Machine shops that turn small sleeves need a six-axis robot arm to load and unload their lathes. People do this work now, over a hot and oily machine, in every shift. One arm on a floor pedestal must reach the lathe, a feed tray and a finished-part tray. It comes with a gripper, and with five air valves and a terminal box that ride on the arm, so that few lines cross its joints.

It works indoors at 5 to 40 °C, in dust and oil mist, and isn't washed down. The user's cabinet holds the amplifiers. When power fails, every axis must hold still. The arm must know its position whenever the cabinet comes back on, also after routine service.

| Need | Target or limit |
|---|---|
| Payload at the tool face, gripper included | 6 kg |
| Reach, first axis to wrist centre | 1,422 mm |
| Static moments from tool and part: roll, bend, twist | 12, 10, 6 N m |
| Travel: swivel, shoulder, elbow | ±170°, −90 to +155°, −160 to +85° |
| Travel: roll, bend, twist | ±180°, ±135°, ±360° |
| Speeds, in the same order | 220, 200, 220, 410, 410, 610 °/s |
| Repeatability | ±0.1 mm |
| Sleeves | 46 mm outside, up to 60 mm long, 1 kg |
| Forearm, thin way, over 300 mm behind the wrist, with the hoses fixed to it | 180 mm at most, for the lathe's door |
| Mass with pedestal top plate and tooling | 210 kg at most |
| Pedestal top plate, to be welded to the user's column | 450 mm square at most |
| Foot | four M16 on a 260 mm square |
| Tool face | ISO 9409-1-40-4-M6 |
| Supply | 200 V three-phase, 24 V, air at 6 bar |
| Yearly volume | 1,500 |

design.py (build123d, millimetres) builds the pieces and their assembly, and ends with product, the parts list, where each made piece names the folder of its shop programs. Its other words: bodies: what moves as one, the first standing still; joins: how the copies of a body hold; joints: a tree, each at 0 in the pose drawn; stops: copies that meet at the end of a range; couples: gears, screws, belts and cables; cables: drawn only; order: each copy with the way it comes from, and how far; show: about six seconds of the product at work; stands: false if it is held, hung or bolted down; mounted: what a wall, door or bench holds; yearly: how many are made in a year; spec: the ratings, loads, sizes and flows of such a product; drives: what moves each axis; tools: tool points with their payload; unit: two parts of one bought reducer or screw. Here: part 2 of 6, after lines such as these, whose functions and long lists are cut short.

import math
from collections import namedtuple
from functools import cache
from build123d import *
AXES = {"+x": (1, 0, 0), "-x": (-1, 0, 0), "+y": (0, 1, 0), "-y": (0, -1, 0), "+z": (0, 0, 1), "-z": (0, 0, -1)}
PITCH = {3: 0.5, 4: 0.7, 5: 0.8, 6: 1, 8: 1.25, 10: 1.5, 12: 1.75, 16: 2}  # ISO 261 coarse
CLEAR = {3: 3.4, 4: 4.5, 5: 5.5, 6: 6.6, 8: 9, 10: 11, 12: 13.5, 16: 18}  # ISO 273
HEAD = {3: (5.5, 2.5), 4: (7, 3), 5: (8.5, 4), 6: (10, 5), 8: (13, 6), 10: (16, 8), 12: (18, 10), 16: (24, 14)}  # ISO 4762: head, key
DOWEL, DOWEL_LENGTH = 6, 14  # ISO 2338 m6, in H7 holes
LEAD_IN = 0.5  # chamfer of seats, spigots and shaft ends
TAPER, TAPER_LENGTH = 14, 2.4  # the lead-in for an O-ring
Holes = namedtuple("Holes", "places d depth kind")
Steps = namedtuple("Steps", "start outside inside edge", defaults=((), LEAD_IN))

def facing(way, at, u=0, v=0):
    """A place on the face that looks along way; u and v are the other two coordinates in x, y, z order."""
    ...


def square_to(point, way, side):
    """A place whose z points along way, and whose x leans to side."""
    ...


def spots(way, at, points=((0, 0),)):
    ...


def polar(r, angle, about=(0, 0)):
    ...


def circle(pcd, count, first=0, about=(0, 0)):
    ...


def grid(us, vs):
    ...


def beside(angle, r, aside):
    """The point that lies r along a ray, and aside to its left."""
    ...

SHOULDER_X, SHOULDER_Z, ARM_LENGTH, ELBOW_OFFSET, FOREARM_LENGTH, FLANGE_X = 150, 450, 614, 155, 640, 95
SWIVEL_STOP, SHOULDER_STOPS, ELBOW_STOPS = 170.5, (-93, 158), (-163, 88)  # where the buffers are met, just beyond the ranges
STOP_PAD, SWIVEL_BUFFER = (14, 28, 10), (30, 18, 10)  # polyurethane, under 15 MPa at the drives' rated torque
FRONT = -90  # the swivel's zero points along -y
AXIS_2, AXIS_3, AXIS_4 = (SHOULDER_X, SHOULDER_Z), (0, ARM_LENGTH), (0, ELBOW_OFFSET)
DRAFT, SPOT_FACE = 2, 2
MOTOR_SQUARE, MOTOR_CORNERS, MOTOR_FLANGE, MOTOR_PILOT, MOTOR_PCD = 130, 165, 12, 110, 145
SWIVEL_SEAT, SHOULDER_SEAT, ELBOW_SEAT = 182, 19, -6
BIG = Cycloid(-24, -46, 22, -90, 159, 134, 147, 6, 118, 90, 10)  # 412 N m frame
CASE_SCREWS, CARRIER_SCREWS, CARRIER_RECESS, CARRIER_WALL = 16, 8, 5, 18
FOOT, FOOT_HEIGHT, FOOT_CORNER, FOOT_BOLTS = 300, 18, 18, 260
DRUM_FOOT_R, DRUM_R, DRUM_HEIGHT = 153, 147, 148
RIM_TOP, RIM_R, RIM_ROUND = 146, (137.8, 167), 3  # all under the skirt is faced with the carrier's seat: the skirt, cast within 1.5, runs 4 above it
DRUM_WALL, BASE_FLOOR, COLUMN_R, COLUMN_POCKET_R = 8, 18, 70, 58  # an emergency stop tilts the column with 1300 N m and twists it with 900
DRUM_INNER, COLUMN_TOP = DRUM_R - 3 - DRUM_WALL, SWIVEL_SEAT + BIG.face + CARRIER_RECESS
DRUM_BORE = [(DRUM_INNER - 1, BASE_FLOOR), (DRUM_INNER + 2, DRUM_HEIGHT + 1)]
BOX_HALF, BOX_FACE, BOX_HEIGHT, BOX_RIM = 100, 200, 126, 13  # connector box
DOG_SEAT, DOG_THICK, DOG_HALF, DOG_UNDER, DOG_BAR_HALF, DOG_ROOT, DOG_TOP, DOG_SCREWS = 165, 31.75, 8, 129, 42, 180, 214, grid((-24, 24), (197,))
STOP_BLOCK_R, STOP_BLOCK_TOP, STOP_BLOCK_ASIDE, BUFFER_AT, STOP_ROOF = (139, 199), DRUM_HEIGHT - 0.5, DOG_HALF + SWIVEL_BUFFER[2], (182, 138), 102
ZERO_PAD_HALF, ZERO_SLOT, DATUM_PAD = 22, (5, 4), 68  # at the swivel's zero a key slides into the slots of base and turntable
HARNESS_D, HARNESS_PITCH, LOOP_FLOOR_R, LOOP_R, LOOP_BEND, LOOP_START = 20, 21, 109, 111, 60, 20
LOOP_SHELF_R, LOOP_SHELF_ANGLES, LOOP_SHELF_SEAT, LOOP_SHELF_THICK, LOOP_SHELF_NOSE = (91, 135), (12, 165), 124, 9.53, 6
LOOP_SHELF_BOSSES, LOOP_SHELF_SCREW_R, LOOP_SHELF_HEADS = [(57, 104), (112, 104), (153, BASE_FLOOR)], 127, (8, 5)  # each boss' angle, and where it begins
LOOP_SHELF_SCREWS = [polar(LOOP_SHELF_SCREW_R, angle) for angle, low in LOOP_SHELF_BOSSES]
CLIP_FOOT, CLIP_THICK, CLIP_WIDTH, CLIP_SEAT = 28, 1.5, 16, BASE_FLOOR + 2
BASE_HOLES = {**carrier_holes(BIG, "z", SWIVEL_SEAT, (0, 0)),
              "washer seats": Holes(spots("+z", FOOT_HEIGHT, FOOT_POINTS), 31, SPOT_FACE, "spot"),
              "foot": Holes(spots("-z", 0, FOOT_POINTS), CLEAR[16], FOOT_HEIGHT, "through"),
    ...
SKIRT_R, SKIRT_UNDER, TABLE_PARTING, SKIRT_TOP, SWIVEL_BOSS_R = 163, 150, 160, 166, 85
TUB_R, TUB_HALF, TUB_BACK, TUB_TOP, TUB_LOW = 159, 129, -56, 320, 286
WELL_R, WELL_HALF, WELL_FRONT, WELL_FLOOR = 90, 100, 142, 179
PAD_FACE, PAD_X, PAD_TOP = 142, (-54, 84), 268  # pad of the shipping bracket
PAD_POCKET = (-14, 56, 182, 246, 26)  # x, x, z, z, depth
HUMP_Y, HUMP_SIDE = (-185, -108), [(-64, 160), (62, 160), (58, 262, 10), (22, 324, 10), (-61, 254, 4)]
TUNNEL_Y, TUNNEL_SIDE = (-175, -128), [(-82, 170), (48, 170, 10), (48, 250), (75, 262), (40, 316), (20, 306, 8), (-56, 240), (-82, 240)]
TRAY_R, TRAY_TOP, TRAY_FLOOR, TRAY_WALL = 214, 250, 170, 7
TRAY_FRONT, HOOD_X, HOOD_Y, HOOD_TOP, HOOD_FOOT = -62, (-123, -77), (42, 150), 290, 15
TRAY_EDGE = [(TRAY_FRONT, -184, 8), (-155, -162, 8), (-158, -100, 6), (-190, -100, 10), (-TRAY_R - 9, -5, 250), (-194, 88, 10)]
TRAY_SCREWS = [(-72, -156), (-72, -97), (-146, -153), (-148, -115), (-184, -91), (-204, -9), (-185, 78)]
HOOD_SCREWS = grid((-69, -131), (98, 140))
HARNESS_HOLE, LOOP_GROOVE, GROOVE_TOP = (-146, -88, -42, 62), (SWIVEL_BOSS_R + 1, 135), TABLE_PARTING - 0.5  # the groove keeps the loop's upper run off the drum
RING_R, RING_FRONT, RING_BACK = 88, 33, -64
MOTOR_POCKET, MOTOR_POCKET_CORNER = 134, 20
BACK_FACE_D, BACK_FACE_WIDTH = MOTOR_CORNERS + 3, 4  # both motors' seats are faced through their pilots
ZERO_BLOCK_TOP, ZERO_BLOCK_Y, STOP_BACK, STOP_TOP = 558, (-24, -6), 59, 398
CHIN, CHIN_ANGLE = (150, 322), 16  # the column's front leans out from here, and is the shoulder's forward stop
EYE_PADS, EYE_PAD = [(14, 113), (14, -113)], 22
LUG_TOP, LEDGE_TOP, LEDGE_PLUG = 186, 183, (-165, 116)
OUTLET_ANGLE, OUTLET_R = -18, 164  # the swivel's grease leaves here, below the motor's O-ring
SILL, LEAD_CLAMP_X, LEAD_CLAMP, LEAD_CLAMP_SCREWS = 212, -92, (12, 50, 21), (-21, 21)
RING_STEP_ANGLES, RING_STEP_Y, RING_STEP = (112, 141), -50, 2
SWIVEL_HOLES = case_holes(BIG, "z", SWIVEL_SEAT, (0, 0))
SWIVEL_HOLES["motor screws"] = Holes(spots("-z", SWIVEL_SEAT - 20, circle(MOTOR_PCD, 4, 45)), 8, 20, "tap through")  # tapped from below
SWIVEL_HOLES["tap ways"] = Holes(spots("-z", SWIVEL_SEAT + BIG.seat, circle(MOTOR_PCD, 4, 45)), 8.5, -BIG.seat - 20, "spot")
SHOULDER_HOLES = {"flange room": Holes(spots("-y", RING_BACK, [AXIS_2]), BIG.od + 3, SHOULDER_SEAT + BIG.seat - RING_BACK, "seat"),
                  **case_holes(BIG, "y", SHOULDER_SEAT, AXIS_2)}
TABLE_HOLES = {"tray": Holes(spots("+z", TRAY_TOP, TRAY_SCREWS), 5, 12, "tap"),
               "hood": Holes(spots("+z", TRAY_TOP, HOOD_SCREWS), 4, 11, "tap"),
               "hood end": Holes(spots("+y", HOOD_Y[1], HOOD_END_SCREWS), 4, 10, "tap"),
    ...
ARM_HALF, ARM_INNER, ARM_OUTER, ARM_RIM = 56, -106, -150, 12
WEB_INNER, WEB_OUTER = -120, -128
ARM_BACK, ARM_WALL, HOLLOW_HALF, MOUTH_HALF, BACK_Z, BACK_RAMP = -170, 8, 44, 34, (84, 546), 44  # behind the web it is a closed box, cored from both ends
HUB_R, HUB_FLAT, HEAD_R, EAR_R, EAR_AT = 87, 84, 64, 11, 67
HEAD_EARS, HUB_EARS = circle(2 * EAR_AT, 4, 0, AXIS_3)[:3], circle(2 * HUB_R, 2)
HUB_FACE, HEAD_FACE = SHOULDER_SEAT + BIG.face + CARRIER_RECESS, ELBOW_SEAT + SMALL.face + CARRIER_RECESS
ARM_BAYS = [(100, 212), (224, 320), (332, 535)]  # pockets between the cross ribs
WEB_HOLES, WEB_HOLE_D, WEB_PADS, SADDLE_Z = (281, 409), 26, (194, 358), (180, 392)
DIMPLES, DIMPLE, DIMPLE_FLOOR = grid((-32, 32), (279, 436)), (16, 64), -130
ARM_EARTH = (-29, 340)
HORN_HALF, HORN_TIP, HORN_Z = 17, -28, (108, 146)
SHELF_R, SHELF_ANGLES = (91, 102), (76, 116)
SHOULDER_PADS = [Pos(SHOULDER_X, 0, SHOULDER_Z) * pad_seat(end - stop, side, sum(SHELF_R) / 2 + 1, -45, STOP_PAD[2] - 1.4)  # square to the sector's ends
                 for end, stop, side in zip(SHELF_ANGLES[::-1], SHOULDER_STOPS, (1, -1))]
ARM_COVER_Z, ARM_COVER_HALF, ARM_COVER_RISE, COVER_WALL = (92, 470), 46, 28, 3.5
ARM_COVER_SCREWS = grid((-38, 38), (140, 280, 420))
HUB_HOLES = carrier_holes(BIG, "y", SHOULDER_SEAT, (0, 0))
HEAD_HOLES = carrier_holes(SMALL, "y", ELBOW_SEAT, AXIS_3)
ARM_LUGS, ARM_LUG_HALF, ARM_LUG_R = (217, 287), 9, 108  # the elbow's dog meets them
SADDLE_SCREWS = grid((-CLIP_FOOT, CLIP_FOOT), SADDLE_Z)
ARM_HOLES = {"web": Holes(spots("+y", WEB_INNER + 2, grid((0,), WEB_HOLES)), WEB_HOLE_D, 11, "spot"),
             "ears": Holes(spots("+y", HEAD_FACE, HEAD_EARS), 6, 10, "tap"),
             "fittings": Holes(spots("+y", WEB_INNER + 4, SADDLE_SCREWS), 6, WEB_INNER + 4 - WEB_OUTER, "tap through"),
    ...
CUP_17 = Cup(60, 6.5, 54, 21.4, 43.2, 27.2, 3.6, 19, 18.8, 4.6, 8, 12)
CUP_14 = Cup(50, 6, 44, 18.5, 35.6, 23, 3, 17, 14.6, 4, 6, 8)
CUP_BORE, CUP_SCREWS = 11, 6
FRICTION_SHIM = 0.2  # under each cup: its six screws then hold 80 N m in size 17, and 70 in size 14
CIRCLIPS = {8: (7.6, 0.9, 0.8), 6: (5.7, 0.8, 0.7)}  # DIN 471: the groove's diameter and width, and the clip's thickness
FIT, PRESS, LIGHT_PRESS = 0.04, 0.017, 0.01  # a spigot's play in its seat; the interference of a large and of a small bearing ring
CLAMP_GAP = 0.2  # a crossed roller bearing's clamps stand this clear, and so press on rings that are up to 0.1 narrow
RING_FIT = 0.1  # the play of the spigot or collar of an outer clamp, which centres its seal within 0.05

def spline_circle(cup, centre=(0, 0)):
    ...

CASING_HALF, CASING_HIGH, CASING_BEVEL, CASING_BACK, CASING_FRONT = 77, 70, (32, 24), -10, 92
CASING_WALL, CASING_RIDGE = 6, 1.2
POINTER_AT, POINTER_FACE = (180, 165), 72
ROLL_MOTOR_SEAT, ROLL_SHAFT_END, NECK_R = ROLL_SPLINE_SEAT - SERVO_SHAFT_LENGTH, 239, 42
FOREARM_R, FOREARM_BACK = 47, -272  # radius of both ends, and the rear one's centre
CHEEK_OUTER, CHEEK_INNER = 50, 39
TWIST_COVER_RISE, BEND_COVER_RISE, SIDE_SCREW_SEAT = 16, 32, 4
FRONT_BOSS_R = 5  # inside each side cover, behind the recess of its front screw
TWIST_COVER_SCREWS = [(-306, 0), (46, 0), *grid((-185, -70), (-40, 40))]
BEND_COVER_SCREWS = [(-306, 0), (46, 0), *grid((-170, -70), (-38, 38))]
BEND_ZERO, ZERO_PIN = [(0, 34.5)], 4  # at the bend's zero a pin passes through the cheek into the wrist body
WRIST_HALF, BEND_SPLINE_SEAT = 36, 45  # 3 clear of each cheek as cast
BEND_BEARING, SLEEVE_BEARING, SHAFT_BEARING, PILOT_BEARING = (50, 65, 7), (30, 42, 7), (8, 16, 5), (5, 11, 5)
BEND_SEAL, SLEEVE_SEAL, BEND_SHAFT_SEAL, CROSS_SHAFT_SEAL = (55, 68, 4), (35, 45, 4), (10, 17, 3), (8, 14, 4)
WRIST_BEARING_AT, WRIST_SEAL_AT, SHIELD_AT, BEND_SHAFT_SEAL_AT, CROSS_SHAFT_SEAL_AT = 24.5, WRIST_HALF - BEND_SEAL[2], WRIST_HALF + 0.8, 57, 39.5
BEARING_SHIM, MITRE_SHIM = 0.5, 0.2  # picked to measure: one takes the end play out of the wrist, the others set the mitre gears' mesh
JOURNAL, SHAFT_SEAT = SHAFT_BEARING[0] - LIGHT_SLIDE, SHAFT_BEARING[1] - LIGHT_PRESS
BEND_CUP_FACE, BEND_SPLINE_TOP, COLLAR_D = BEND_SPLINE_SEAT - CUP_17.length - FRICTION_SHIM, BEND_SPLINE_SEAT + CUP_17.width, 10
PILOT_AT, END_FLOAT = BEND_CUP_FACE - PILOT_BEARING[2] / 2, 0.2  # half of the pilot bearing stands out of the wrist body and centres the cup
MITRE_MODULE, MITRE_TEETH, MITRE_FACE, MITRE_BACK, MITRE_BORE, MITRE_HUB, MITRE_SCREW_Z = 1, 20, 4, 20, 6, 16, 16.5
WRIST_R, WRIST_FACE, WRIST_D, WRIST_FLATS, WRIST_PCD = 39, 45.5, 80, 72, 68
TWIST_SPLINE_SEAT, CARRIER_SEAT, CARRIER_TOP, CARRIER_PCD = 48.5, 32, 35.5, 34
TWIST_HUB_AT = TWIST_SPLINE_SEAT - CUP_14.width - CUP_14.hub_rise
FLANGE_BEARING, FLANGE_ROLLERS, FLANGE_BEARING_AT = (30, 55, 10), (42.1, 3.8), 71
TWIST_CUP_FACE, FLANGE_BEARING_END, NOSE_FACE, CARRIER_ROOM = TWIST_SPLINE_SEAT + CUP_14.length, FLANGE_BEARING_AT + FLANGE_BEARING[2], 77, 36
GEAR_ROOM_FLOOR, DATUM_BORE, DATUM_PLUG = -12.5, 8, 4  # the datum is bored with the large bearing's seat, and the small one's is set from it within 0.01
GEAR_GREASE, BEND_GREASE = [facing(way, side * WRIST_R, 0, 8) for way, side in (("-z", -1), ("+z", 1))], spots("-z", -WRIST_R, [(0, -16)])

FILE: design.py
WRIST_HOLES = {"bend seal": Holes(spots("-y", -WRIST_HALF), *BEND_SEAL[1:], "seat"),
               "bend bearing": Holes(spots("-y", -WRIST_SEAL_AT), BEND_BEARING[1] - PRESS, WRIST_SEAL_AT - WRIST_BEARING_AT, "seat"),
               "cup room": Holes(spots("-y", -WRIST_BEARING_AT), 61, WRIST_BEARING_AT - BEND_CUP_FACE, "bore"),
               "cup room's way": Holes(spots("-y", -BEND_CUP_FACE, [(0, -22)]), 6, 11, "drill"),
               "pilot bearing": Holes(spots("-y", -BEND_CUP_FACE), PILOT_BEARING[1] - LIGHT_PRESS, BEND_CUP_FACE - PILOT_AT, "seat"),
               "pilot relief": Holes(spots("-y", -PILOT_AT), 9, 1, "spot"),
               "datum": Holes(spots("-y", -PILOT_AT), DATUM_BORE, PILOT_AT + GEAR_ROOM_FLOOR, "bore"),
               "cup": Holes(spots("-y", -BEND_CUP_FACE, circle(CUP_17.boss_pcd, CUP_SCREWS)), 3, 7.5, "tap"),
               "sleeve seal": Holes(spots("+y", WRIST_HALF), *SLEEVE_SEAL[1:], "seat"),
               "sleeve bearing": Holes(spots("+y", WRIST_SEAL_AT), SLEEVE_BEARING[1] - PRESS, WRIST_SEAL_AT - WRIST_BEARING_AT, "seat"),
               "sleeve relief": Holes(spots("+y", WRIST_BEARING_AT), 38, 1, "bore"),
               "gear room": Holes(spots("+y", WRIST_BEARING_AT - 1), 28, WRIST_BEARING_AT - 1 - GEAR_ROOM_FLOOR, "seat"),
               "zero": Holes(spots("+y", WRIST_HALF, BEND_ZERO), ZERO_PIN, 7, "blind ream"),
               "spline seat": Holes(spots("+x", WRIST_FACE), CUP_14.od, WRIST_FACE - CARRIER_ROOM, "seat"),
               "carrier room": Holes(spots("+x", CARRIER_ROOM), 43, CARRIER_ROOM - CARRIER_SEAT, "seat"),
               "carrier seat": Holes(spots("+x", CARRIER_SEAT), 24, CARRIER_SEAT - 5, "seat"),
               "carrier": Holes(spots("+x", CARRIER_SEAT, circle(CARRIER_PCD, 4, 45)), 3, 8, "tap"),
               "grease": Holes([facing(way, side * 36.5, TWIST_HUB_AT + CUP_14.hub_rise / 2) for way, side in (("-z", -1), ("+z", 1))], 6, 12, "tap through"),  # also the way to the wave generator's set screws
               "gear grease ways": Holes(GEAR_GREASE, 5, 26, "drill"),
               "bend grease way": Holes(BEND_GREASE, 5, 16, "drill"),
               "grease plugs": Holes(GEAR_GREASE + BEND_GREASE, 6, 8, "tap"),
               "nose": Holes(spots("+x", WRIST_FACE, circle(WRIST_PCD, 4, 45)), 4, 13, "tap")}
TWIST_CARRIER = Steps(21, [(24 - FIT, CARRIER_SEAT), (42, CARRIER_TOP)], [(SHAFT_SEAT, 26), (14, CARRIER_TOP - SHAFT_BEARING[2]), (SHAFT_SEAT, CARRIER_TOP)], 0.3)
TWIST_CARRIER_HOLES = {"screws": Holes(spots("+z", CARRIER_TOP, circle(CARRIER_PCD, 4, 45)), CLEAR[3], 3.5, "through")}
TWIST_SHAFT = Steps(9, [(MITRE_BORE - 0.02, MITRE_BACK + MITRE_SHIM), (COLLAR_D, 21), (JOURNAL, TWIST_HUB_AT - 0.5), (CUP_14.bore - 0.02, TWIST_SPLINE_SEAT + 5)], edge=0.3)
TWIST_SHAFT_FLATS = [(MITRE_SCREW_Z, 6), (TWIST_HUB_AT + 2.5, 6)]
TWIST_SHAFT_GROOVE = (CIRCLIPS[6][0], TWIST_SPLINE_SEAT, TWIST_SPLINE_SEAT + CIRCLIPS[6][1])
TWIST_SPACER = Steps(CARRIER_TOP, [(10.4, TWIST_HUB_AT)], [(8.1, TWIST_HUB_AT)], 0.3)
NOSE_COLLAR = 60  # centres the wrist ring and its seal
WRIST_NOSE = Steps(WRIST_FACE, [(WRIST_D + 2, 56), (WRIST_D + 1, 67), (WRIST_D, NOSE_FACE), (NOSE_COLLAR - RING_FIT, FLANGE_BEARING_END - CLAMP_GAP)],
                   [(CUP_14.od, TWIST_SPLINE_SEAT), (38, FLANGE_BEARING_AT - 5), (49, FLANGE_BEARING_AT), (FLANGE_BEARING[1] - PRESS, FLANGE_BEARING_END - CLAMP_GAP)])
WRIST_NOSE_HOLES = {"screws": Holes(spots("-z", WRIST_FACE, circle(WRIST_PCD, 4, 45)), CLEAR[4], NOSE_FACE - WRIST_FACE, "through"),
                    "spline": Holes(spots("-z", TWIST_SPLINE_SEAT, spline_circle(CUP_14)), 3, 7.5, "tap")}
TOOL_PCD, TOOL_PILOT, TOOL_PILOT_LENGTH, TOOL_RECESS = 40, 50, 6, 25  # ISO 9409-1-40-4-M6
FLANGE_SEAL, WRIST_END = (TOOL_PILOT, 58, 4), FLANGE_X - TOOL_PILOT_LENGTH - 0.5  # a tool that takes the whole pilot stays 0.5 clear of ring and seal
FLANGE_SEAL_AT, RING_SCREW_SEAT = WRIST_END - FLANGE_SEAL[2], WRIST_END - 4.5
WRIST_RING = Steps(NOSE_FACE + CLAMP_GAP, [(WRIST_D, WRIST_END)], [(NOSE_COLLAR, FLANGE_BEARING_END), (46, FLANGE_SEAL_AT - 1.5), (TOOL_PILOT + 1, FLANGE_SEAL_AT), (FLANGE_SEAL[1], WRIST_END)], 0.3)
WRIST_RING_HOLES = {"heads": Holes(spots("+z", WRIST_END, circle(WRIST_PCD, 4, 45)), 7.5, WRIST_END - RING_SCREW_SEAT, "spot"),
                    "screws": Holes(spots("+z", RING_SCREW_SEAT, circle(WRIST_PCD, 4, 45)), CLEAR[4], RING_SCREW_SEAT - WRIST_RING.start, "through")}
# The flange reaches through its bearing, and the cup lies on its solid end: 6 screws x 3.4 kN x 0.4 x 8.5 mm hold 70 N m against a peak of 23.
# Its spigot ends 1 short of the cup's washer. A ring nut clamps the bearing, and carries no torque
CUP_SEAT, FLANGE_THREAD, THREAD_RELIEF = TWIST_CUP_FACE + FRICTION_SHIM, (FLANGE_BEARING[0], 0.75), (28.8, FLANGE_BEARING_AT, FLANGE_BEARING_AT + 1.3)  # M30 x 0.75
TOOL_FLANGE = Steps(TWIST_CUP_FACE - CUP_14.boss_high + 1, [(CUP_BORE - FIT, CUP_SEAT), (FLANGE_THREAD[0] - FIT, THREAD_RELIEF[2]), (FLANGE_BEARING[0] + PRESS, FLANGE_BEARING_END),
                                                           (40, FLANGE_SEAL_AT - 1), (TOOL_PILOT - 0.02, FLANGE_X)], edge=0.3)
TOOL_FLANGE_HOLES = {"recess": Holes(spots("+z", FLANGE_X), TOOL_RECESS, 6, "seat"),
                     "tool": Holes(spots("+z", FLANGE_X, circle(TOOL_PCD, 4, 45)), 6, 7.5, "tap"),  # blind, like the dowel's hole, so that none passes the seal
                     "dowel": Holes(spots("+z", FLANGE_X, [(0, TOOL_PCD / 2)]), DOWEL, 8, "blind ream"),
                     "cup": Holes(spots("-z", CUP_SEAT, circle(CUP_14.boss_pcd, CUP_SCREWS)), 3, 8, "tap")}
FLANGE_MARK, RING_MARK = (-28, -10), (-39, -31)  # in line at the twist's zero
FLANGE_CLAMP = Steps(CUP_SEAT + 0.5, [(40, FLANGE_BEARING_AT)], [(FLANGE_THREAD[0], FLANGE_BEARING_AT)], 0.3)
FLANGE_CLAMP_HOLES = {"pin spanner": Holes(spots("-z", FLANGE_CLAMP.start, circle(35, 4)), 2, FLANGE_BEARING_AT - FLANGE_CLAMP.start, "through")}

# ---------------------------------------------------------------- sheet pieces and equipment

SHEET, THIN_SHEET, LABEL_SHEET, DECK_THICK = 1.9, 1.21, 0.76, 4.76
PANEL_THICK = 3.04  # over four turns of thread for the sockets' screws
TRAY_COVER_WELL_R, TRAY_SPARE_HOLES = 80, [(-95, -74), (-135, -76)]
GUARD_ANGLES, GUARD_LIP, GUARD_WALL = (153, 217), 5, 1.2  # the guard on the cover's edge, where the motors' leads rise
LEDGE_PLATE = [(-177, 93, 2), (-144, 93, 2), (-144, 124, 2), (-153, 124, 2), (-153, 104, 3), (-177, 104, 2)]
RATING_PLATE, RATING_AT, NOTICE_PLATE = (86, 84), (-155, -4), (36, 98)
ZERO_PLATE, ZERO_BAR = (28, 11), (42, 12)
ZERO_PLATE_TICK, ZERO_BAR_TICK, TICK = (13.5, 0), (0, 5), 0.3  # each tick runs from this point through the centre; its width and depth
# a pointer's foot, which ends at its bend; the length of its leg, and the v of its tip
Pointer = namedtuple("Pointer", "foot leg tip")
ROLL_POINTER = Pointer([(48, 7), (22, 7, 3), (13, -6, 2), (-13, -6, 2), (-13, 6, 2), (2, 20, 2), (30, 20, 6), (42, 15, 6), (48, 15)], POINTER_FACE - NECK_R - 1, POINTER_AT[1] - ELBOW_OFFSET)
ELBOW_POINTER = Pointer([(14.5, -5.5), (-12, -5.5, 2), (-12, 5.5, 2), (14.5, 5.5)], 21, 0)
POINTER_BEND = 2
DECK_X, DECK_HALF = (-50, 186), 56
JUNCTION_BOX, JUNCTION_AT, JUNCTION_SCREWS = (100, 104, 54), 2, grid((-40, 40), (-42, 42))
VALVES, VALVES_AT, VALVE_SCREWS = (104, 104, 58), 120, grid((-57, 57), (-40, 40))
SOCKETS, SOCKET_CUT, SOCKET_SCREWS = [(64, 63), (16, 63)], (35, 65), grid((-16, 16), (-41.5, 41.5))  # size 10B housings, back to back, so that each lever swings into free air
SOCKET_SCREW = 4  # a size 10B housing takes four M4 on 32 by 83
USER_SOCKET, USER_SOCKET_D, AIR_PORTS, AIR_PORT_D, GREASE_PORT = (-71, 95), 20, [(-66, 68), (-76, 50)], 12, (-66, 31)
HATCH_AT, HATCH, HATCH_CUT = (-32, 63), (45, 93), (39, 75)  # the battery and its board come out on this cover while the sockets stay plugged
BOARD, BOARD_SCREWS, BOARD_THICK, STANDOFF = (72, 36), grid((-32, 32), (-14, 14)), 1.6, 8
BOARD_PLUG_X = 24
ADAPTER_THICK, ADAPTER_LIP, ADAPTER_HALF, ADAPTER_SHELF, ADAPTER_REACH = 20, 5, 30, (-101, -86), 88
GRIPPER_X, GRIPPER_D, GRIPPER_HEIGHT, GRIPPER_SCREWS = 42, 76, 56, grid((-12, 12), (-22, 22))
JAW_R, JAW_LENGTH, JAW_WIDTH, JAW_STROKE, FINGER_LENGTH = 23, 22, 12, 6, 46
WORK_D = 46  # the sleeves that it handles, gripped at half stroke
COVER_TOP, COVER_TIES, COVER_TIE_Z, ADAPTER_TIES = CHEEK_OUTER + TWIST_COVER_RISE, (-170, -62), -25, [(4.5, -35), (14, -93.5)]  # mounts for the gripper's tubes
# ties round the motors' leads: where each sits, the way that the leads run there, and the side of the encoder's lead
WELL_TIES = [square_to((14, -80, 278), (1, 0, 0.2), (0, 0, -1)), square_to((52, 160, 338), (-0.1, 1, 0.5), (1, 0, 0))]
ELBOW_TIES = [square_to((106, 94, 14), (-0.4, 0.5, -0.8), (0, 1, 0)), square_to((70, 116, -50), (-0.6, 0.1, -0.8), (0, 1, 0))]
CASING_TIE = (-2, 114)  # keeps the user lead off the lower arm
ADAPTER_HOLES = {"pilot": Holes(spots("-x", -ADAPTER_LIP), TOOL_PILOT, ADAPTER_LIP, "seat"),
                 "heads": Holes(spots("+x", ADAPTER_THICK, circle(TOOL_PCD, 4, 45)), 11, 6, "spot"),
                 "screws": Holes(spots("-x", 0, circle(TOOL_PCD, 4, 45)), CLEAR[6], ADAPTER_THICK, "through"),
                 "dowel": Holes(spots("-x", 0, [(0, TOOL_PCD / 2)]), DOWEL, ADAPTER_THICK, "ream"),
                 "spare": Holes(spots("+y", ADAPTER_HALF, [(GRIPPER_X + 4, sum(ADAPTER_SHELF) / 2)]), 5, 6, "tap"),
                 "gripper": Holes(spots("-z", ADAPTER_SHELF[0], [(GRIPPER_X + u, v) for u, v in GRIPPER_SCREWS]), CLEAR[5], 15, "through")}

# ---------------------------------------------------------------- sketches and features

CUT = Mode.SUBTRACT
UP, DOWN = (Align.CENTER, Align.CENTER, Align.MIN), (Align.CENTER, Align.CENTER, Align.MAX)


def outline(corners):
    """A sketch through corners (u, v) or (u, v, radius)."""
    points, runs, edges = [Vector(c[0], c[1]) for c in corners], [], []
    for k, (corner, here) in enumerate(zip(corners, points)):
        back, on = (points[k - 1] - here).normalized(), (points[(k + 1) % len(points)] - here).normalized()
        radius, half = corner[2] if len(corner) > 2 else 0, math.radians(back.get_angle(on)) / 2
        runs.append((here + back * (radius / math.tan(half)), here + on * (radius / math.tan(half))))
        if radius:
            edges.append(Edge.make_three_point_arc(runs[-1][0], here + (back + on).normalized() * (radius / math.sin(half) - radius), runs[-1][1]))
    edges += [Edge.make_line(runs[k - 1][1], run[0]) for k, run in enumerate(runs) if (runs[k - 1][1] - run[0]).length > 1e-6]
    face = Face(Wire(edges))
    return face if face.normal_at().Z > 0 else outline(corners[::-1])


def oblong(u0, u1, v0, v1, radius=0):
    return outline([(u0, v0, radius), (u1, v0, radius), (u1, v1, radius), (u0, v1, radius)])


def centred(width, height, radius=0, at=(0, 0)):
    return oblong(at[0] - width / 2, at[0] + width / 2, at[1] - height / 2, at[1] + height / 2, radius)


def disc(radius, at=(0, 0)):
    return Face(Wire.make_circle(radius, Plane((*at, 0))))


def laid(sketch, axis, at):
    """The sketch across an axis; its u and v are the other two coordinates in x, y, z order."""
    return {"x": Plane.YZ.offset(at), "y": Plane.XZ.offset(-at), "z": Plane.XY.offset(at)}[axis] * sketch


def pad(sketch, axis, start, end, draft=0, mode=Mode.ADD, edge=0):
    """Extrudes a sketch along an axis, with draft, and with a radius on the edge of its far end."""
    way = Vector(AXES[("+" if end > start else "-") + axis])
    face = laid(sketch, axis, start).face()
    with BuildPart(mode=Mode.PRIVATE) as feature:
        extrude(face if face.normal_at().dot(way) > 0 else -face, abs(end - start), taper=draft)
        if edge:
            fillet(feature.faces().sort_by(Axis((0, 0, 0), way))[-1].edges(), edge)
    add(feature.part, mode=mode)


def spin(corners, place=Location(), mode=Mode.ADD):
    """Revolves corners (r, z) or (r, z, radius) about the z of a place."""
    revolve(place * (Plane.XZ * outline(corners)), Axis.Z.located(place), mode=mode)


def sink(*patterns):
    """Cuts patterns of holes. A blind thread's core hole goes two pitches deeper."""
    for places, d, depth, kind in patterns:
        wall = [(d / 2, 0), (d / 2, -depth), (0, -depth)]
        if kind == "tap":
            core = round(d - PITCH[d] - 0.01, 1) if d != 8 else 6.8
            wall[2:] = [(core / 2, -depth), (core / 2, -depth - 2 * PITCH[d]), (0, -depth - 2 * PITCH[d])]
        if kind == "seat":
            wall[:1] = [(d / 2 + LEAD_IN, 0), (d / 2, -LEAD_IN)]
        if kind == "cone":
            wall[0] = (d / 2 + depth * math.tan(math.radians(TAPER)), 0)
        tool = Solid.revolve(Plane.XZ * outline([(0, 0), *wall]), 360, Axis.Z)
        add([place * tool for place in places], mode=CUT)


def contour(start, steps, edge, outward):
    """(r, z) along one side of a turned piece, with a chamfer on each corner that stands out."""
    points, low = [], start
    for k, (d, high) in enumerate(steps):
        r, eased = d / 2, d / 2 - outward * edge
        proud = [not 0 <= n < len(steps) or (d - steps[n][0]) * outward > 2 * edge for n in (k - 1, k + 1)]
        points += [(eased, low), (r, low + edge)] if proud[0] else [(r, low)]
        points += [(r, high - edge), (eased, high)] if proud[1] else [(r, high)]
        low = high
    return points


def turn(steps):
    bore = contour(steps.start, steps.inside, steps.edge, -1) or [(0, steps.start), (0, steps.outside[-1][1])]
    spin(contour(steps.start, steps.outside, steps.edge, 1) + bore[::-1])


def blend(part, radius):
    """Fillets the corners that the last feature made with the body."""
    fillet(part.edges(Select.NEW), radius)


def edges_at(part, axis, at):
    """The edges that lie wholly in the plane across an axis."""
    k = "xyz".index(axis)
    return ShapeList(e for e in part.edges() if all(abs(tuple(e @ t)[k] - at) < 1e-3 for t in (0, 0.37, 1)))


# ---------------------------------------------------------------- castings

def connector_room():
    return oblong(BOX_RIM - BOX_HALF, BOX_HALF - BOX_RIM, BASE_FLOOR, BOX_HEIGHT - BOX_RIM, 8)


@cache
def base_casting():
    inner, ceiling = DRUM_INNER, COLUMN_TOP - CARRIER_RECESS - CARRIER_WALL - SPOT_FACE
    with BuildPart() as base:
        spin([(0, 0), (DRUM_FOOT_R, 0), (DRUM_FOOT_R - 0.5, 20, 4), (DRUM_R, 25, 10), (DRUM_R - 3, DRUM_HEIGHT, 2), (0, DRUM_HEIGHT)])
        pad(outline([(-BOX_HALF - 3, 0), (BOX_HALF + 3, 0), (BOX_HALF, BOX_HEIGHT, 8), (-BOX_HALF, BOX_HEIGHT, 8)]), "y", 80, BOX_FACE)
        pad(centred(FOOT, FOOT, FOOT_CORNER), "z", 0, FOOT_HEIGHT, DRAFT, edge=3)
        flank = [beside(SWIVEL_STOP + FRONT, r, STOP_BLOCK_ASIDE) for r in STOP_BLOCK_R]
        pad(outline([flank[0], (*flank[1], 2), (-flank[1][0], flank[1][1], 2), (-flank[0][0], flank[0][1])]), "z", BOX_HEIGHT, STOP_BLOCK_TOP, DRAFT)
        pad(oblong(-DRUM_FOOT_R - 2, -inner, -ZERO_PAD_HALF, ZERO_PAD_HALF, 5), "z", 0, DRUM_HEIGHT, 1.1)
        pad(centred(DATUM_PAD, 16, 3, (0, 4 - FOOT / 2)), "z", 0, FOOT_HEIGHT - 1, DRAFT)  # the foot is set against a straight edge here
        # room for the harness' loop round the column, and the pocket for the carrier's screws
        spin([(0, COLUMN_TOP), (COLUMN_R - 3, COLUMN_TOP), (COLUMN_R, BASE_FLOOR, 8), (*DRUM_BORE[0], 3), DRUM_BORE[1], (0, DRUM_HEIGHT + 1)], mode=CUT)
        spin([(0, 0), (COLUMN_POCKET_R + 2, 0), (COLUMN_POCKET_R, ceiling, 2.5), (0, ceiling)], mode=CUT)
        pad(connector_room(), "y", 90, BOX_FACE, mode=CUT)
        pad(outline([(-50, BOX_HEIGHT - BOX_RIM), (-34, STOP_ROOF, 8), (34, STOP_ROOF, 8), (50, BOX_HEIGHT - BOX_RIM)]), "y", inner + 3, BOX_FACE - 16)
        pad(Rot(0, 0, LOOP_START) * oblong(COLUMN_R - 2, inner + 1, -12, 12), "z", BASE_FLOOR, CLIP_SEAT, 20)
        for (angle, low), centre in zip(LOOP_SHELF_BOSSES, LOOP_SHELF_SCREWS):
            pad(Rot(0, 0, angle) * oblong(LOOP_SHELF_SCREW_R - 7, inner + 5, -7, 7, 6), "z", LOOP_SHELF_SEAT - SPOT_FACE, low, -1.5)
            pad(disc(6.5, centre), "z", LOOP_SHELF_SEAT - SPOT_FACE, LOOP_SHELF_SEAT + SPOT_FACE, 5)
    return base.part


def zero_slot():
    return oblong(-ZERO_SLOT[0] / 2, ZERO_SLOT[0] / 2, -SKIRT_R - 6, -DRUM_INNER - 5, ZERO_SLOT[0] / 2)


def make_base():
    with BuildPart() as base:
        add(base_casting())
        under, over = RIM_TOP - RIM_ROUND, DRUM_HEIGHT + 1
        spin([(DRUM_INNER - 2, under), (RIM_R[0], under), (RIM_R[0], RIM_TOP, RIM_ROUND), (RIM_R[1], RIM_TOP), (RIM_R[1], over), (DRUM_INNER - 2, over)], mode=CUT)
        pad(Rot(0, 0, FRONT) * zero_slot(), "z", RIM_TOP, RIM_TOP - ZERO_SLOT[1], mode=CUT)
        sink(*BASE_HOLES.values())
    return base.part


def tray_plan():
    back = HOOD_X[0] - HOOD_FOOT
    return outline([*TRAY_EDGE, (back, 88, 6), (back, HOOD_Y[1], 4), (TRAY_FRONT, HOOD_Y[1], 4)])


def tray_room():
    with BuildSketch() as room:
        add(tray_plan())
        offset(amount=-TRAY_WALL + 3.5)
        offset(amount=-3.5)
        Circle(WELL_R + TRAY_WALL + 2, mode=CUT)
        with Locations(*TRAY_SCREWS, *HOOD_SCREWS):
            Circle(8, mode=CUT)
        add(oblong(-150, 0, HOOD_Y[1] - 16, HOOD_Y[1]), mode=CUT)
    return room.sketch


def tub_plan(radius, half, back, corner):
    with BuildSketch() as plan:
        Circle(radius)
        add(oblong(back, radius + 1, -half, half), mode=Mode.INTERSECT)
        fillet([v for v in plan.vertices() if abs(v.Y) > 1], corner)
    return plan.sketch


def well_plan():
    with BuildSketch() as plan:
        add(outline([(-WELL_R, -WELL_HALF, WELL_R), (WELL_FRONT - 8, -WELL_HALF, 84), (WELL_FRONT - 8, WELL_HALF, 84), (-WELL_R, WELL_HALF, WELL_R)]))
    return plan.sketch


def harness_hole():
    with BuildSketch() as hole:
        add(oblong(*HARNESS_HOLE))
        Circle(-HARNESS_HOLE[0] - 1, mode=Mode.INTERSECT)
        Circle(WELL_R + TRAY_WALL + 2, mode=CUT)
        fillet(hole.vertices(), 6)
    return hole.sketch


def grown(sketch, amount):
    return Face(sketch.face().outer_wire().offset_2d(amount))

@cache
def turntable_casting():
    x, z = AXIS_2
    with BuildPart() as tub:  # the wall round motor 1, stepping down to the rear
        pad(tub_plan(TUB_R, TUB_HALF, TUB_BACK - 4, 16), "z", TABLE_PARTING, TUB_TOP, 1.2)
        pad(grown(well_plan(), 4), "z", TUB_TOP + 2, WELL_FLOOR, 1.5, CUT)
        fillet(edges_at(tub, "z", TUB_TOP), 4)
        pad(outline([(-80, TUB_LOW), (-22, TUB_LOW, 14), (2, TUB_TOP + 1), (-80, TUB_TOP + 1)]), "y", 0, 140, mode=CUT)
        pad(outline([(-80, 236), (2, 306), (3, TUB_TOP + 1), (-80, TUB_TOP + 1)]), "y", -140, 0, mode=CUT)
        pad(outline([(52, TUB_TOP + 1), (76, TUB_LOW, 20), (TUB_R, TUB_LOW), (TUB_R, TUB_TOP + 1)]), "y", -140, RING_BACK + 6, mode=CUT)
    with BuildPart() as head:  # the shoulder ring on its column
        spin([(0, RING_BACK), (RING_R, RING_BACK), (RING_R, RING_FRONT, 5), (0, RING_FRONT)], facing("+y", 0, x, z) * Rot(0, 0, 100))
        pad(centred(MOTOR_POCKET + 14, MOTOR_POCKET + 14, MOTOR_POCKET_CORNER + 8, AXIS_2), "y", RING_FRONT - 1, -24, 7)
        with BuildPart(mode=Mode.PRIVATE) as column:
            pad(outline([(112, 170), (CHIN[0], 170), (*CHIN, 30), polar(44, 90 - CHIN_ANGLE, CHIN), (162, z), (68, z), (72, 372, 60), (112, 305, 60)]), "y", RING_BACK + 2, RING_FRONT - 6)
            fillet([e for y in (RING_BACK + 2, RING_FRONT - 6) for e in edges_at(column, "y", y) if e.center().X < 113 and 171 < e.center().Z < z - 1], 10)
        add(column.part)
        pad(outline([(140, 235), (152, 235), (216, 400), (140, 400)]), "y", -22, -2, edge=5)  # gusset
        pad(oblong(x - 25, x + 25, *ZERO_BLOCK_Y, 3), "z", z + 80, ZERO_BLOCK_TOP)
        blend(head, 4)
        pad(outline([(STOP_BACK, STOP_TOP, 4), (STOP_BACK, 352, 12), (104, 322), (104, STOP_TOP)]), "y", RING_BACK + 4, 6, edge=3.5)  # rear stop
    with BuildPart() as table:
        under = SWIVEL_SEAT + BIG.seat
        spin([(0, under), (SWIVEL_BOSS_R, under), (LOOP_GROOVE[0], SKIRT_UNDER), (LOOP_GROOVE[0] + 1, GROOVE_TOP, 6), (LOOP_GROOVE[1] - 1, GROOVE_TOP, 5), (LOOP_GROOVE[1], SKIRT_UNDER, 2),
              (SKIRT_R - 0.4, SKIRT_UNDER, 2), (SKIRT_R, TABLE_PARTING), (SKIRT_R - 0.2, SKIRT_TOP, 5), (0, SKIRT_TOP)])
        add(tub.part)
        blend(table, 2)
        pad(outline([(PAD_X[0] - 2, TABLE_PARTING), (PAD_X[1] + 2, TABLE_PARTING), (PAD_X[1], PAD_TOP, 8), (PAD_X[0], PAD_TOP, 8)]), "y", 108, PAD_FACE)
        pad(oblong(*PAD_POCKET[:4], 6), "y", PAD_FACE, PAD_FACE - PAD_POCKET[4], 4, CUT, edge=3)
        pad(outline(HUMP_SIDE), "y", HUMP_Y[1], HUMP_Y[0], edge=3.5)
        pad(oblong(TRAY_FRONT - 10, 56, TABLE_PARTING, TRAY_TOP - 2), "y", HUMP_Y[0] + 9, HUMP_Y[0])  # pad of the other shipping bracket
        lean = (TRAY_TOP - TABLE_PARTING) * math.tan(math.radians(1.2))
        pad(grown(tray_plan(), lean), "z", TABLE_PARTING, TRAY_TOP, 1.2)
        pad(outline([(-130, 80), (-196, 80), (-196, 108, 6), (-182, 108), (-182, 128, 8), (-130, 128)]), "z", TABLE_PARTING, LEDGE_TOP, DRAFT, edge=2)
        for side in (1, -1):  # lugs at the front
            pad(outline([(100, side * 62), (177, side * 62, 6), (177, side * 124, 6), (134, side * 120, 8), (100, side * 98)]), "z", TABLE_PARTING, LUG_TOP, DRAFT, edge=3)
        facet = [beside(OUTLET_ANGLE, OUTLET_R, aside) for aside in (-15, 8)]
        pad(outline([(WELL_FRONT - 6, facet[0][1]), *facet, (DOG_SEAT, facet[1][1]), (DOG_SEAT, -facet[1][1]), (WELL_FRONT - 6, -facet[1][1])]), "z", TABLE_PARTING, DOG_TOP)  # boss of dog and grease plug
        for centre in EYE_PADS:
            pad(centred(EYE_PAD + 1, EYE_PAD, 4, centre), "z", TUB_TOP - 22, TUB_TOP + 2, 1.5)
        pad(oblong(TRAY_FRONT - 2, TUB_BACK + 1, HUMP_Y[1] - 2, -HUMP_Y[1]), "z", SKIRT_TOP, 234)  # tub and tray share a wall
        spin([(0, WELL_FLOOR), (WELL_R - 1, WELL_FLOOR), (WELL_R + 1, TRAY_TOP + 1), (0, TRAY_TOP + 1)], mode=CUT)
        pad(disc(MOTOR_CORNERS / 2 + 1), "z", WELL_FLOOR, SWIVEL_SEAT)
        add(head.part)
        with BuildSketch(mode=Mode.PRIVATE) as haunch:  # the floor is thick only under the column
            Circle(WELL_FRONT + 2)
            Circle(BACK_FACE_D / 2 + 2, mode=CUT)
            add(outline([(0, 0), polar(300, -45), polar(300, 45)]), mode=Mode.INTERSECT)
        pad(haunch.sketch, "z", WELL_FLOOR, WELL_FLOOR + 11)
        with Locations(*[place * Pos(3, 0, 0) for place in SHOULDER_PADS]):  # recesses for the stops' pads
            Box(STOP_PAD[0] + 8, STOP_PAD[1] + 6, STOP_PAD[2] + 6, align=UP, mode=CUT)
        with BuildSketch(mode=Mode.PRIVATE) as ledge:  # step in the ring's rim
            add(outline([AXIS_2, *(polar(RING_R + 10, angle, AXIS_2) for angle in RING_STEP_ANGLES)]))
            add(disc(RING_R - RING_STEP, AXIS_2), mode=CUT)
        pad(ledge.sketch, "y", RING_BACK, RING_STEP_Y, mode=CUT)
        pad(centred(MOTOR_POCKET, MOTOR_POCKET, MOTOR_POCKET_CORNER, AXIS_2), "y", SHOULDER_SEAT - 1, RING_FRONT + 1, mode=CUT)
        pad(disc(MOTOR_CORNERS / 2 + 1, AXIS_2), "y", SHOULDER_SEAT - 1, SHOULDER_SEAT)
        pad(tray_room(), "z", TRAY_TOP, TRAY_FLOOR, mode=CUT)
        pad(outline(TUNNEL_SIDE), "y", *TUNNEL_Y, mode=CUT)
        pad(harness_hole(), "z", SKIRT_UNDER, TRAY_FLOOR, mode=CUT)
        pad(oblong(-34, 34, SILL, TRAY_TOP + 12, 8), "x", -110, -70, mode=CUT)  # the motors' leads leave here
        pad(oblong(HOOD_X[0] - HOOD_FOOT - 3, TRAY_FRONT + 3, 186, TRAY_TOP), "y", HOOD_Y[1], HOOD_Y[1] + 3, mode=CUT)  # flat under the hood's apron
    return table.part


def make_turntable():
    with BuildPart() as table:
        add(turntable_casting())
        pad(disc(BACK_FACE_D / 2, AXIS_2), "y", SHOULDER_SEAT, SHOULDER_SEAT + BACK_FACE_WIDTH, mode=CUT)
        pad(zero_slot(), "z", SKIRT_UNDER, SKIRT_UNDER + ZERO_SLOT[1], mode=CUT)
        sink(*SWIVEL_HOLES.values(), *SHOULDER_HOLES.values(), *TABLE_HOLES.values())
    return table.part


@cache
def arm_room():
    """The hollow of the box, with bosses for the screws in its back, and a mouth into each hub."""
    back = ARM_BACK + ARM_WALL
    with BuildPart() as room:
        pad(oblong(-HOLLOW_HALF, HOLLOW_HALF, back, WEB_OUTER, 5), "z", BACK_Z[0] + 10, BACK_Z[1] - 10)
        pad(oblong(-MOUTH_HALF, MOUTH_HALF, back, WEB_OUTER, 5), "z", *BACK_Z)
        for ends in zip(BACK_Z, (30, ARM_LENGTH - 20)):
            pad(oblong(-MOUTH_HALF, MOUTH_HALF, ARM_BACK - 10, WEB_OUTER, 5), "z", *ends)
        for x, z in DIMPLES:
            pad(centred(DIMPLE[0] + 26, DIMPLE[1] + 12, 12, (x + math.copysign(7, x), z)), "y", WEB_OUTER, DIMPLE_FLOOR - ARM_WALL + 1, 10, CUT, edge=5)
        for centre in (*SADDLE_SCREWS, *ARM_COVER_SCREWS, ARM_EARTH):
            pad(disc(8.5, centre), "y", back, back + 4, 20, CUT)
    return room.part


def arm_lug(angle, reach=ARM_LUG_R):
    return Pos(*AXIS_3) * Rot(0, 0, angle) * oblong(HEAD_R - 10, reach, -ARM_LUG_HALF, ARM_LUG_HALF, 4)


@cache
def lower_arm_casting():
    room = arm_room()
    with BuildPart() as arm:
        pad(oblong(-ARM_HALF, ARM_HALF, 0, ARM_LENGTH), "y", ARM_INNER, ARM_OUTER, 3)
        for radius, top, face, centre in ((HUB_R, 66, HUB_FACE, (0, 0)), (HEAD_R, 57, HEAD_FACE, AXIS_3)):
            spin([(0, face), (radius - 1, face), (radius, ARM_INNER), (radius - 1, ARM_INNER - 12, 20), (top, ARM_OUTER), (0, ARM_OUTER)], facing("+y", 0, *centre) * Rot(0, 0, 90 if centre[1] else -90))
            blend(arm, 8)
        for face, centre in [*grid((HEAD_FACE,), HEAD_EARS), *grid((HUB_FACE,), HUB_EARS)]:
            spin([(0, face), (EAR_R, face), (EAR_R + 1, ARM_INNER), (EAR_R + 0.6, ARM_INNER - 12, 10), (0, ARM_INNER - 12)], facing("+y", 0, *centre))
        with BuildPart(mode=Mode.PRIVATE) as back:
            root, crest = [ARM_HALF - (ARM_INNER - y) * math.tan(math.radians(3)) for y in (ARM_OUTER, ARM_BACK)]
            pad(outline([(-root, ARM_OUTER), (-crest, ARM_BACK, 6), (crest, ARM_BACK, 6), (root, ARM_OUTER)]), "z", 0, ARM_LENGTH)
            pad(outline([(ARM_OUTER, BACK_Z[0] - BACK_RAMP), (ARM_BACK, BACK_Z[0] - 8, 20), (ARM_BACK, BACK_Z[1] + 8, 20), (ARM_OUTER, BACK_Z[1] + BACK_RAMP)]), "x", -ARM_HALF, ARM_HALF, mode=Mode.INTERSECT)
        add(back.part)
        pad(arm_lug(ARM_LUGS[0]), "y", ARM_INNER, HEAD_FACE, 1.2)
        for reach, depth in ((ARM_LUG_R, 3), (HEAD_R + 20, 16)):  # the first lug's back, and its rib
            pad(arm_lug(ARM_LUGS[0], reach), "y", ARM_INNER, ARM_INNER - depth, DRAFT)
        for low, high in ARM_BAYS:
            pad(oblong(ARM_RIM - ARM_HALF, ARM_HALF - ARM_RIM, low, high, 14), "y", ARM_INNER, WEB_INNER, 12, CUT, edge=6)
        pad(arm_lug(ARM_LUGS[1]), "y", WEB_INNER - 1, HEAD_FACE - 1, 1.2)
        for centre in DIMPLES:
            pad(centred(*DIMPLE, 7.5, centre), "y", WEB_INNER + 4, DIMPLE_FLOOR, 8, CUT, edge=4)
        for centre in SADDLE_SCREWS:
            pad(disc(7.5, centre), "y", WEB_INNER - 1, WEB_INNER + 4, 10)
        for z in WEB_HOLES:
            pad(disc(WEB_HOLE_D / 2 + 8, (0, z)), "y", WEB_INNER - 1, WEB_INNER + 2, 40)
        for z in WEB_PADS:  # raised pads on the web
            pad(centred(38, 22, 8, (0, z)), "y", WEB_INNER - 1, WEB_INNER + 6, 20, edge=4)
        # the horn with the zero mark, and the sector that meets the stops
        loft([laid(oblong(-HORN_HALF - 3, HORN_HALF + 3, 93, 166, 5), "y", WEB_INNER - 1), laid(oblong(-HORN_HALF + 2, HORN_HALF - 2, 96, HORN_Z[1], 4), "y", HORN_TIP)])
        blend(arm, 3)
        with BuildSketch(mode=Mode.PRIVATE) as sector:
            Circle(SHELF_R[1] + 2)
            Circle(SHELF_R[0] - 1, mode=CUT)
            add(outline([(0, 0), polar(200, SHELF_ANGLES[0]), polar(200, SHELF_ANGLES[1])]), mode=Mode.INTERSECT)
            fillet(sector.vertices(), 4)
        pad(sector.sketch, "y", WEB_INNER - 1, HORN_TIP - 2, 1.2)
        pad(outline([(0, 40), *(polar(SHELF_R[0] + 6, angle) for angle in (SHELF_ANGLES[0] + 2, sum(SHELF_ANGLES) / 2, SHELF_ANGLES[1] - 2))]), "y", ARM_INNER, HUB_FACE - 3, 1.5)
        # the hollow, and the pockets for the carriers' screws
        add(room, mode=CUT)
        for radius, face, centre in ((58, HUB_FACE, (0, 0)), (46, HEAD_FACE, AXIS_3)):
            floor = face - CARRIER_RECESS - CARRIER_WALL - SPOT_FACE
            spin([(0, floor), (radius, floor, 2.5), (radius + 3, ARM_BACK), (0, ARM_BACK)], facing("+y", 0, *centre), CUT)
    return arm.part


def make_lower_arm():
    with BuildPart() as arm:
        add(lower_arm_casting())
        pad(centred(60, 400), "z", -HUB_FLAT, -HUB_R - 1, mode=CUT)  # where the gate is cut off
        sink(*HUB_HOLES.values(), *HEAD_HOLES.values(), *ARM_HOLES.values())
    return arm.part


def crown(back, front, radius, rise, edge, wall=0):
    """A long dome on z = 0 between two centres on x; with a wall, the room inside it."""
    r, top, low = radius - wall, rise - wall, -1 if wall else 0
    flank = [(r, low), (r - 0.06 * top, top, edge - wall)]
    with BuildPart(mode=Mode.PRIVATE) as dome:
        pad(outline([*flank, *[(-c[0], *c[1:]) for c in flank[::-1]]]), "x", back, front)
        for x, angle in ((front, -90), (back, 90)):
            revolve(Pos(x, 0, 0) * Rot(0, 0, angle) * (Plane.XZ * outline([(0, low), *flank, (0, top)])), Axis((x, 0, 0), (0, 0, 1)), 180)
    return dome.part


def cover_casting(back, front, radius, rise, edge, screws, boss):
    with BuildPart() as room:
        add(crown(back, front, radius, rise, edge, COVER_WALL))
        for centre in screws:
            r = boss if centre[0] < front + radius - 2 else FRONT_BOSS_R
            spin([(0, -1), (r, -1), (r + 1, rise), (0, rise)], Pos(*centre), CUT)
            if centre[0] < back:  # a web joins the rear boss to the wall
                pad(outline([(1 - boss, -1), (boss - 1, -1), (boss, rise), (-boss, rise)]), "x", back - radius, centre[0], mode=CUT)
    with BuildPart() as cover:
        add(crown(back, front, radius, rise, edge))
        for centre in screws:
            if centre[0] >= front + radius - 2:
                pad(disc(4.5, centre), "z", 0, SIDE_SCREW_SEAT + 1, DRAFT)
        add(room.part, mode=CUT)
    return cover.part


def cover_holes(screws, size, rise):
    return {"heads": Holes(spots("+z", rise, screws), HEAD[size][0] + 1, rise - SIDE_SCREW_SEAT, "spot"),
            "screws": Holes(spots("+z", SIDE_SCREW_SEAT, screws), CLEAR[size], SIDE_SCREW_SEAT, "through")}


# each cover's dome: its two centres, radius, rise and edge radius
ARM_DOME = (ARM_COVER_Z[0] + ARM_COVER_HALF, ARM_COVER_Z[1] - ARM_COVER_HALF, ARM_COVER_HALF, ARM_COVER_RISE, 22)
TWIST_DOME, BEND_DOME = (FOREARM_BACK, 0, FOREARM_R - 1, TWIST_COVER_RISE, 14), (FOREARM_BACK, 0, FOREARM_R - 1, BEND_COVER_RISE, 20)
ARM_COVER_POINTS = [(z, x) for x, z in ARM_COVER_SCREWS]
ARM_COVER_HOLES = cover_holes(ARM_COVER_POINTS, 5, ARM_COVER_RISE)
TWIST_RECESS_D = 12
TWIST_COVER_HOLES = {"recesses": Holes(spots("+z", TWIST_COVER_RISE, [p for p in TWIST_COVER_SCREWS if p[0] < 0]), TWIST_RECESS_D, TWIST_COVER_RISE - SIDE_SCREW_SEAT, "spot"),
                     **cover_holes(TWIST_COVER_SCREWS, 3, TWIST_COVER_RISE)}
BEND_COVER_HOLES = cover_holes(BEND_COVER_SCREWS, 3, BEND_COVER_RISE)


def arm_cover_casting():
    low, high = ARM_COVER_Z
    with BuildPart() as cover:
        add(cover_casting(*ARM_DOME, ARM_COVER_POINTS, 8))
        pad(outline([(-24, -1), (24, -1), (22, 22, 10), (-22, 22, 10)]), "x", low - 1, high + 1, mode=CUT)  # mouths for the harness
    return cover.part


def twist_cover_casting():
    return cover_casting(*TWIST_DOME, TWIST_COVER_SCREWS, TWIST_RECESS_D / 2 + 2)


def bend_cover_casting():
    return cover_casting(*BEND_DOME, BEND_COVER_SCREWS, 6)


def make_arm_cover():
    with BuildPart() as cover:
        add(arm_cover_casting())
        sink(*ARM_COVER_HOLES.values())
    return cover.part


def make_twist_cover():
    with BuildPart() as cover:
        add(twist_cover_casting())
        sink(*TWIST_COVER_HOLES.values())
    return cover.part


def make_bend_cover():
    with BuildPart() as cover:
        add(bend_cover_casting())
        sink(*BEND_COVER_HOLES.values())
    return cover.part


def octagon(inset=0, radius=18):
    """The casing's section; roof and floor lean from the middle for draft."""
    w, h, (a, b) = CASING_HALF - inset, CASING_HIGH - inset, (CASING_BEVEL[0] - 0.6 * inset, CASING_BEVEL[1] - 0.5 * inset)
    half = [(0, -h - CASING_RIDGE), (w - a, -h, radius), (w, b - h, radius), (w, h - b, radius), (w - a, h, radius)]
    corners = [(side * c[0], ELBOW_OFFSET + side * c[1], *c[2:]) for side in (1, -1) for c in half]
    return outline([*corners[:-2], (-w, ELBOW_OFFSET - h, radius)])  # the corner by the harness is full


ROLL_LINE = facing("+x", 0, *AXIS_4)
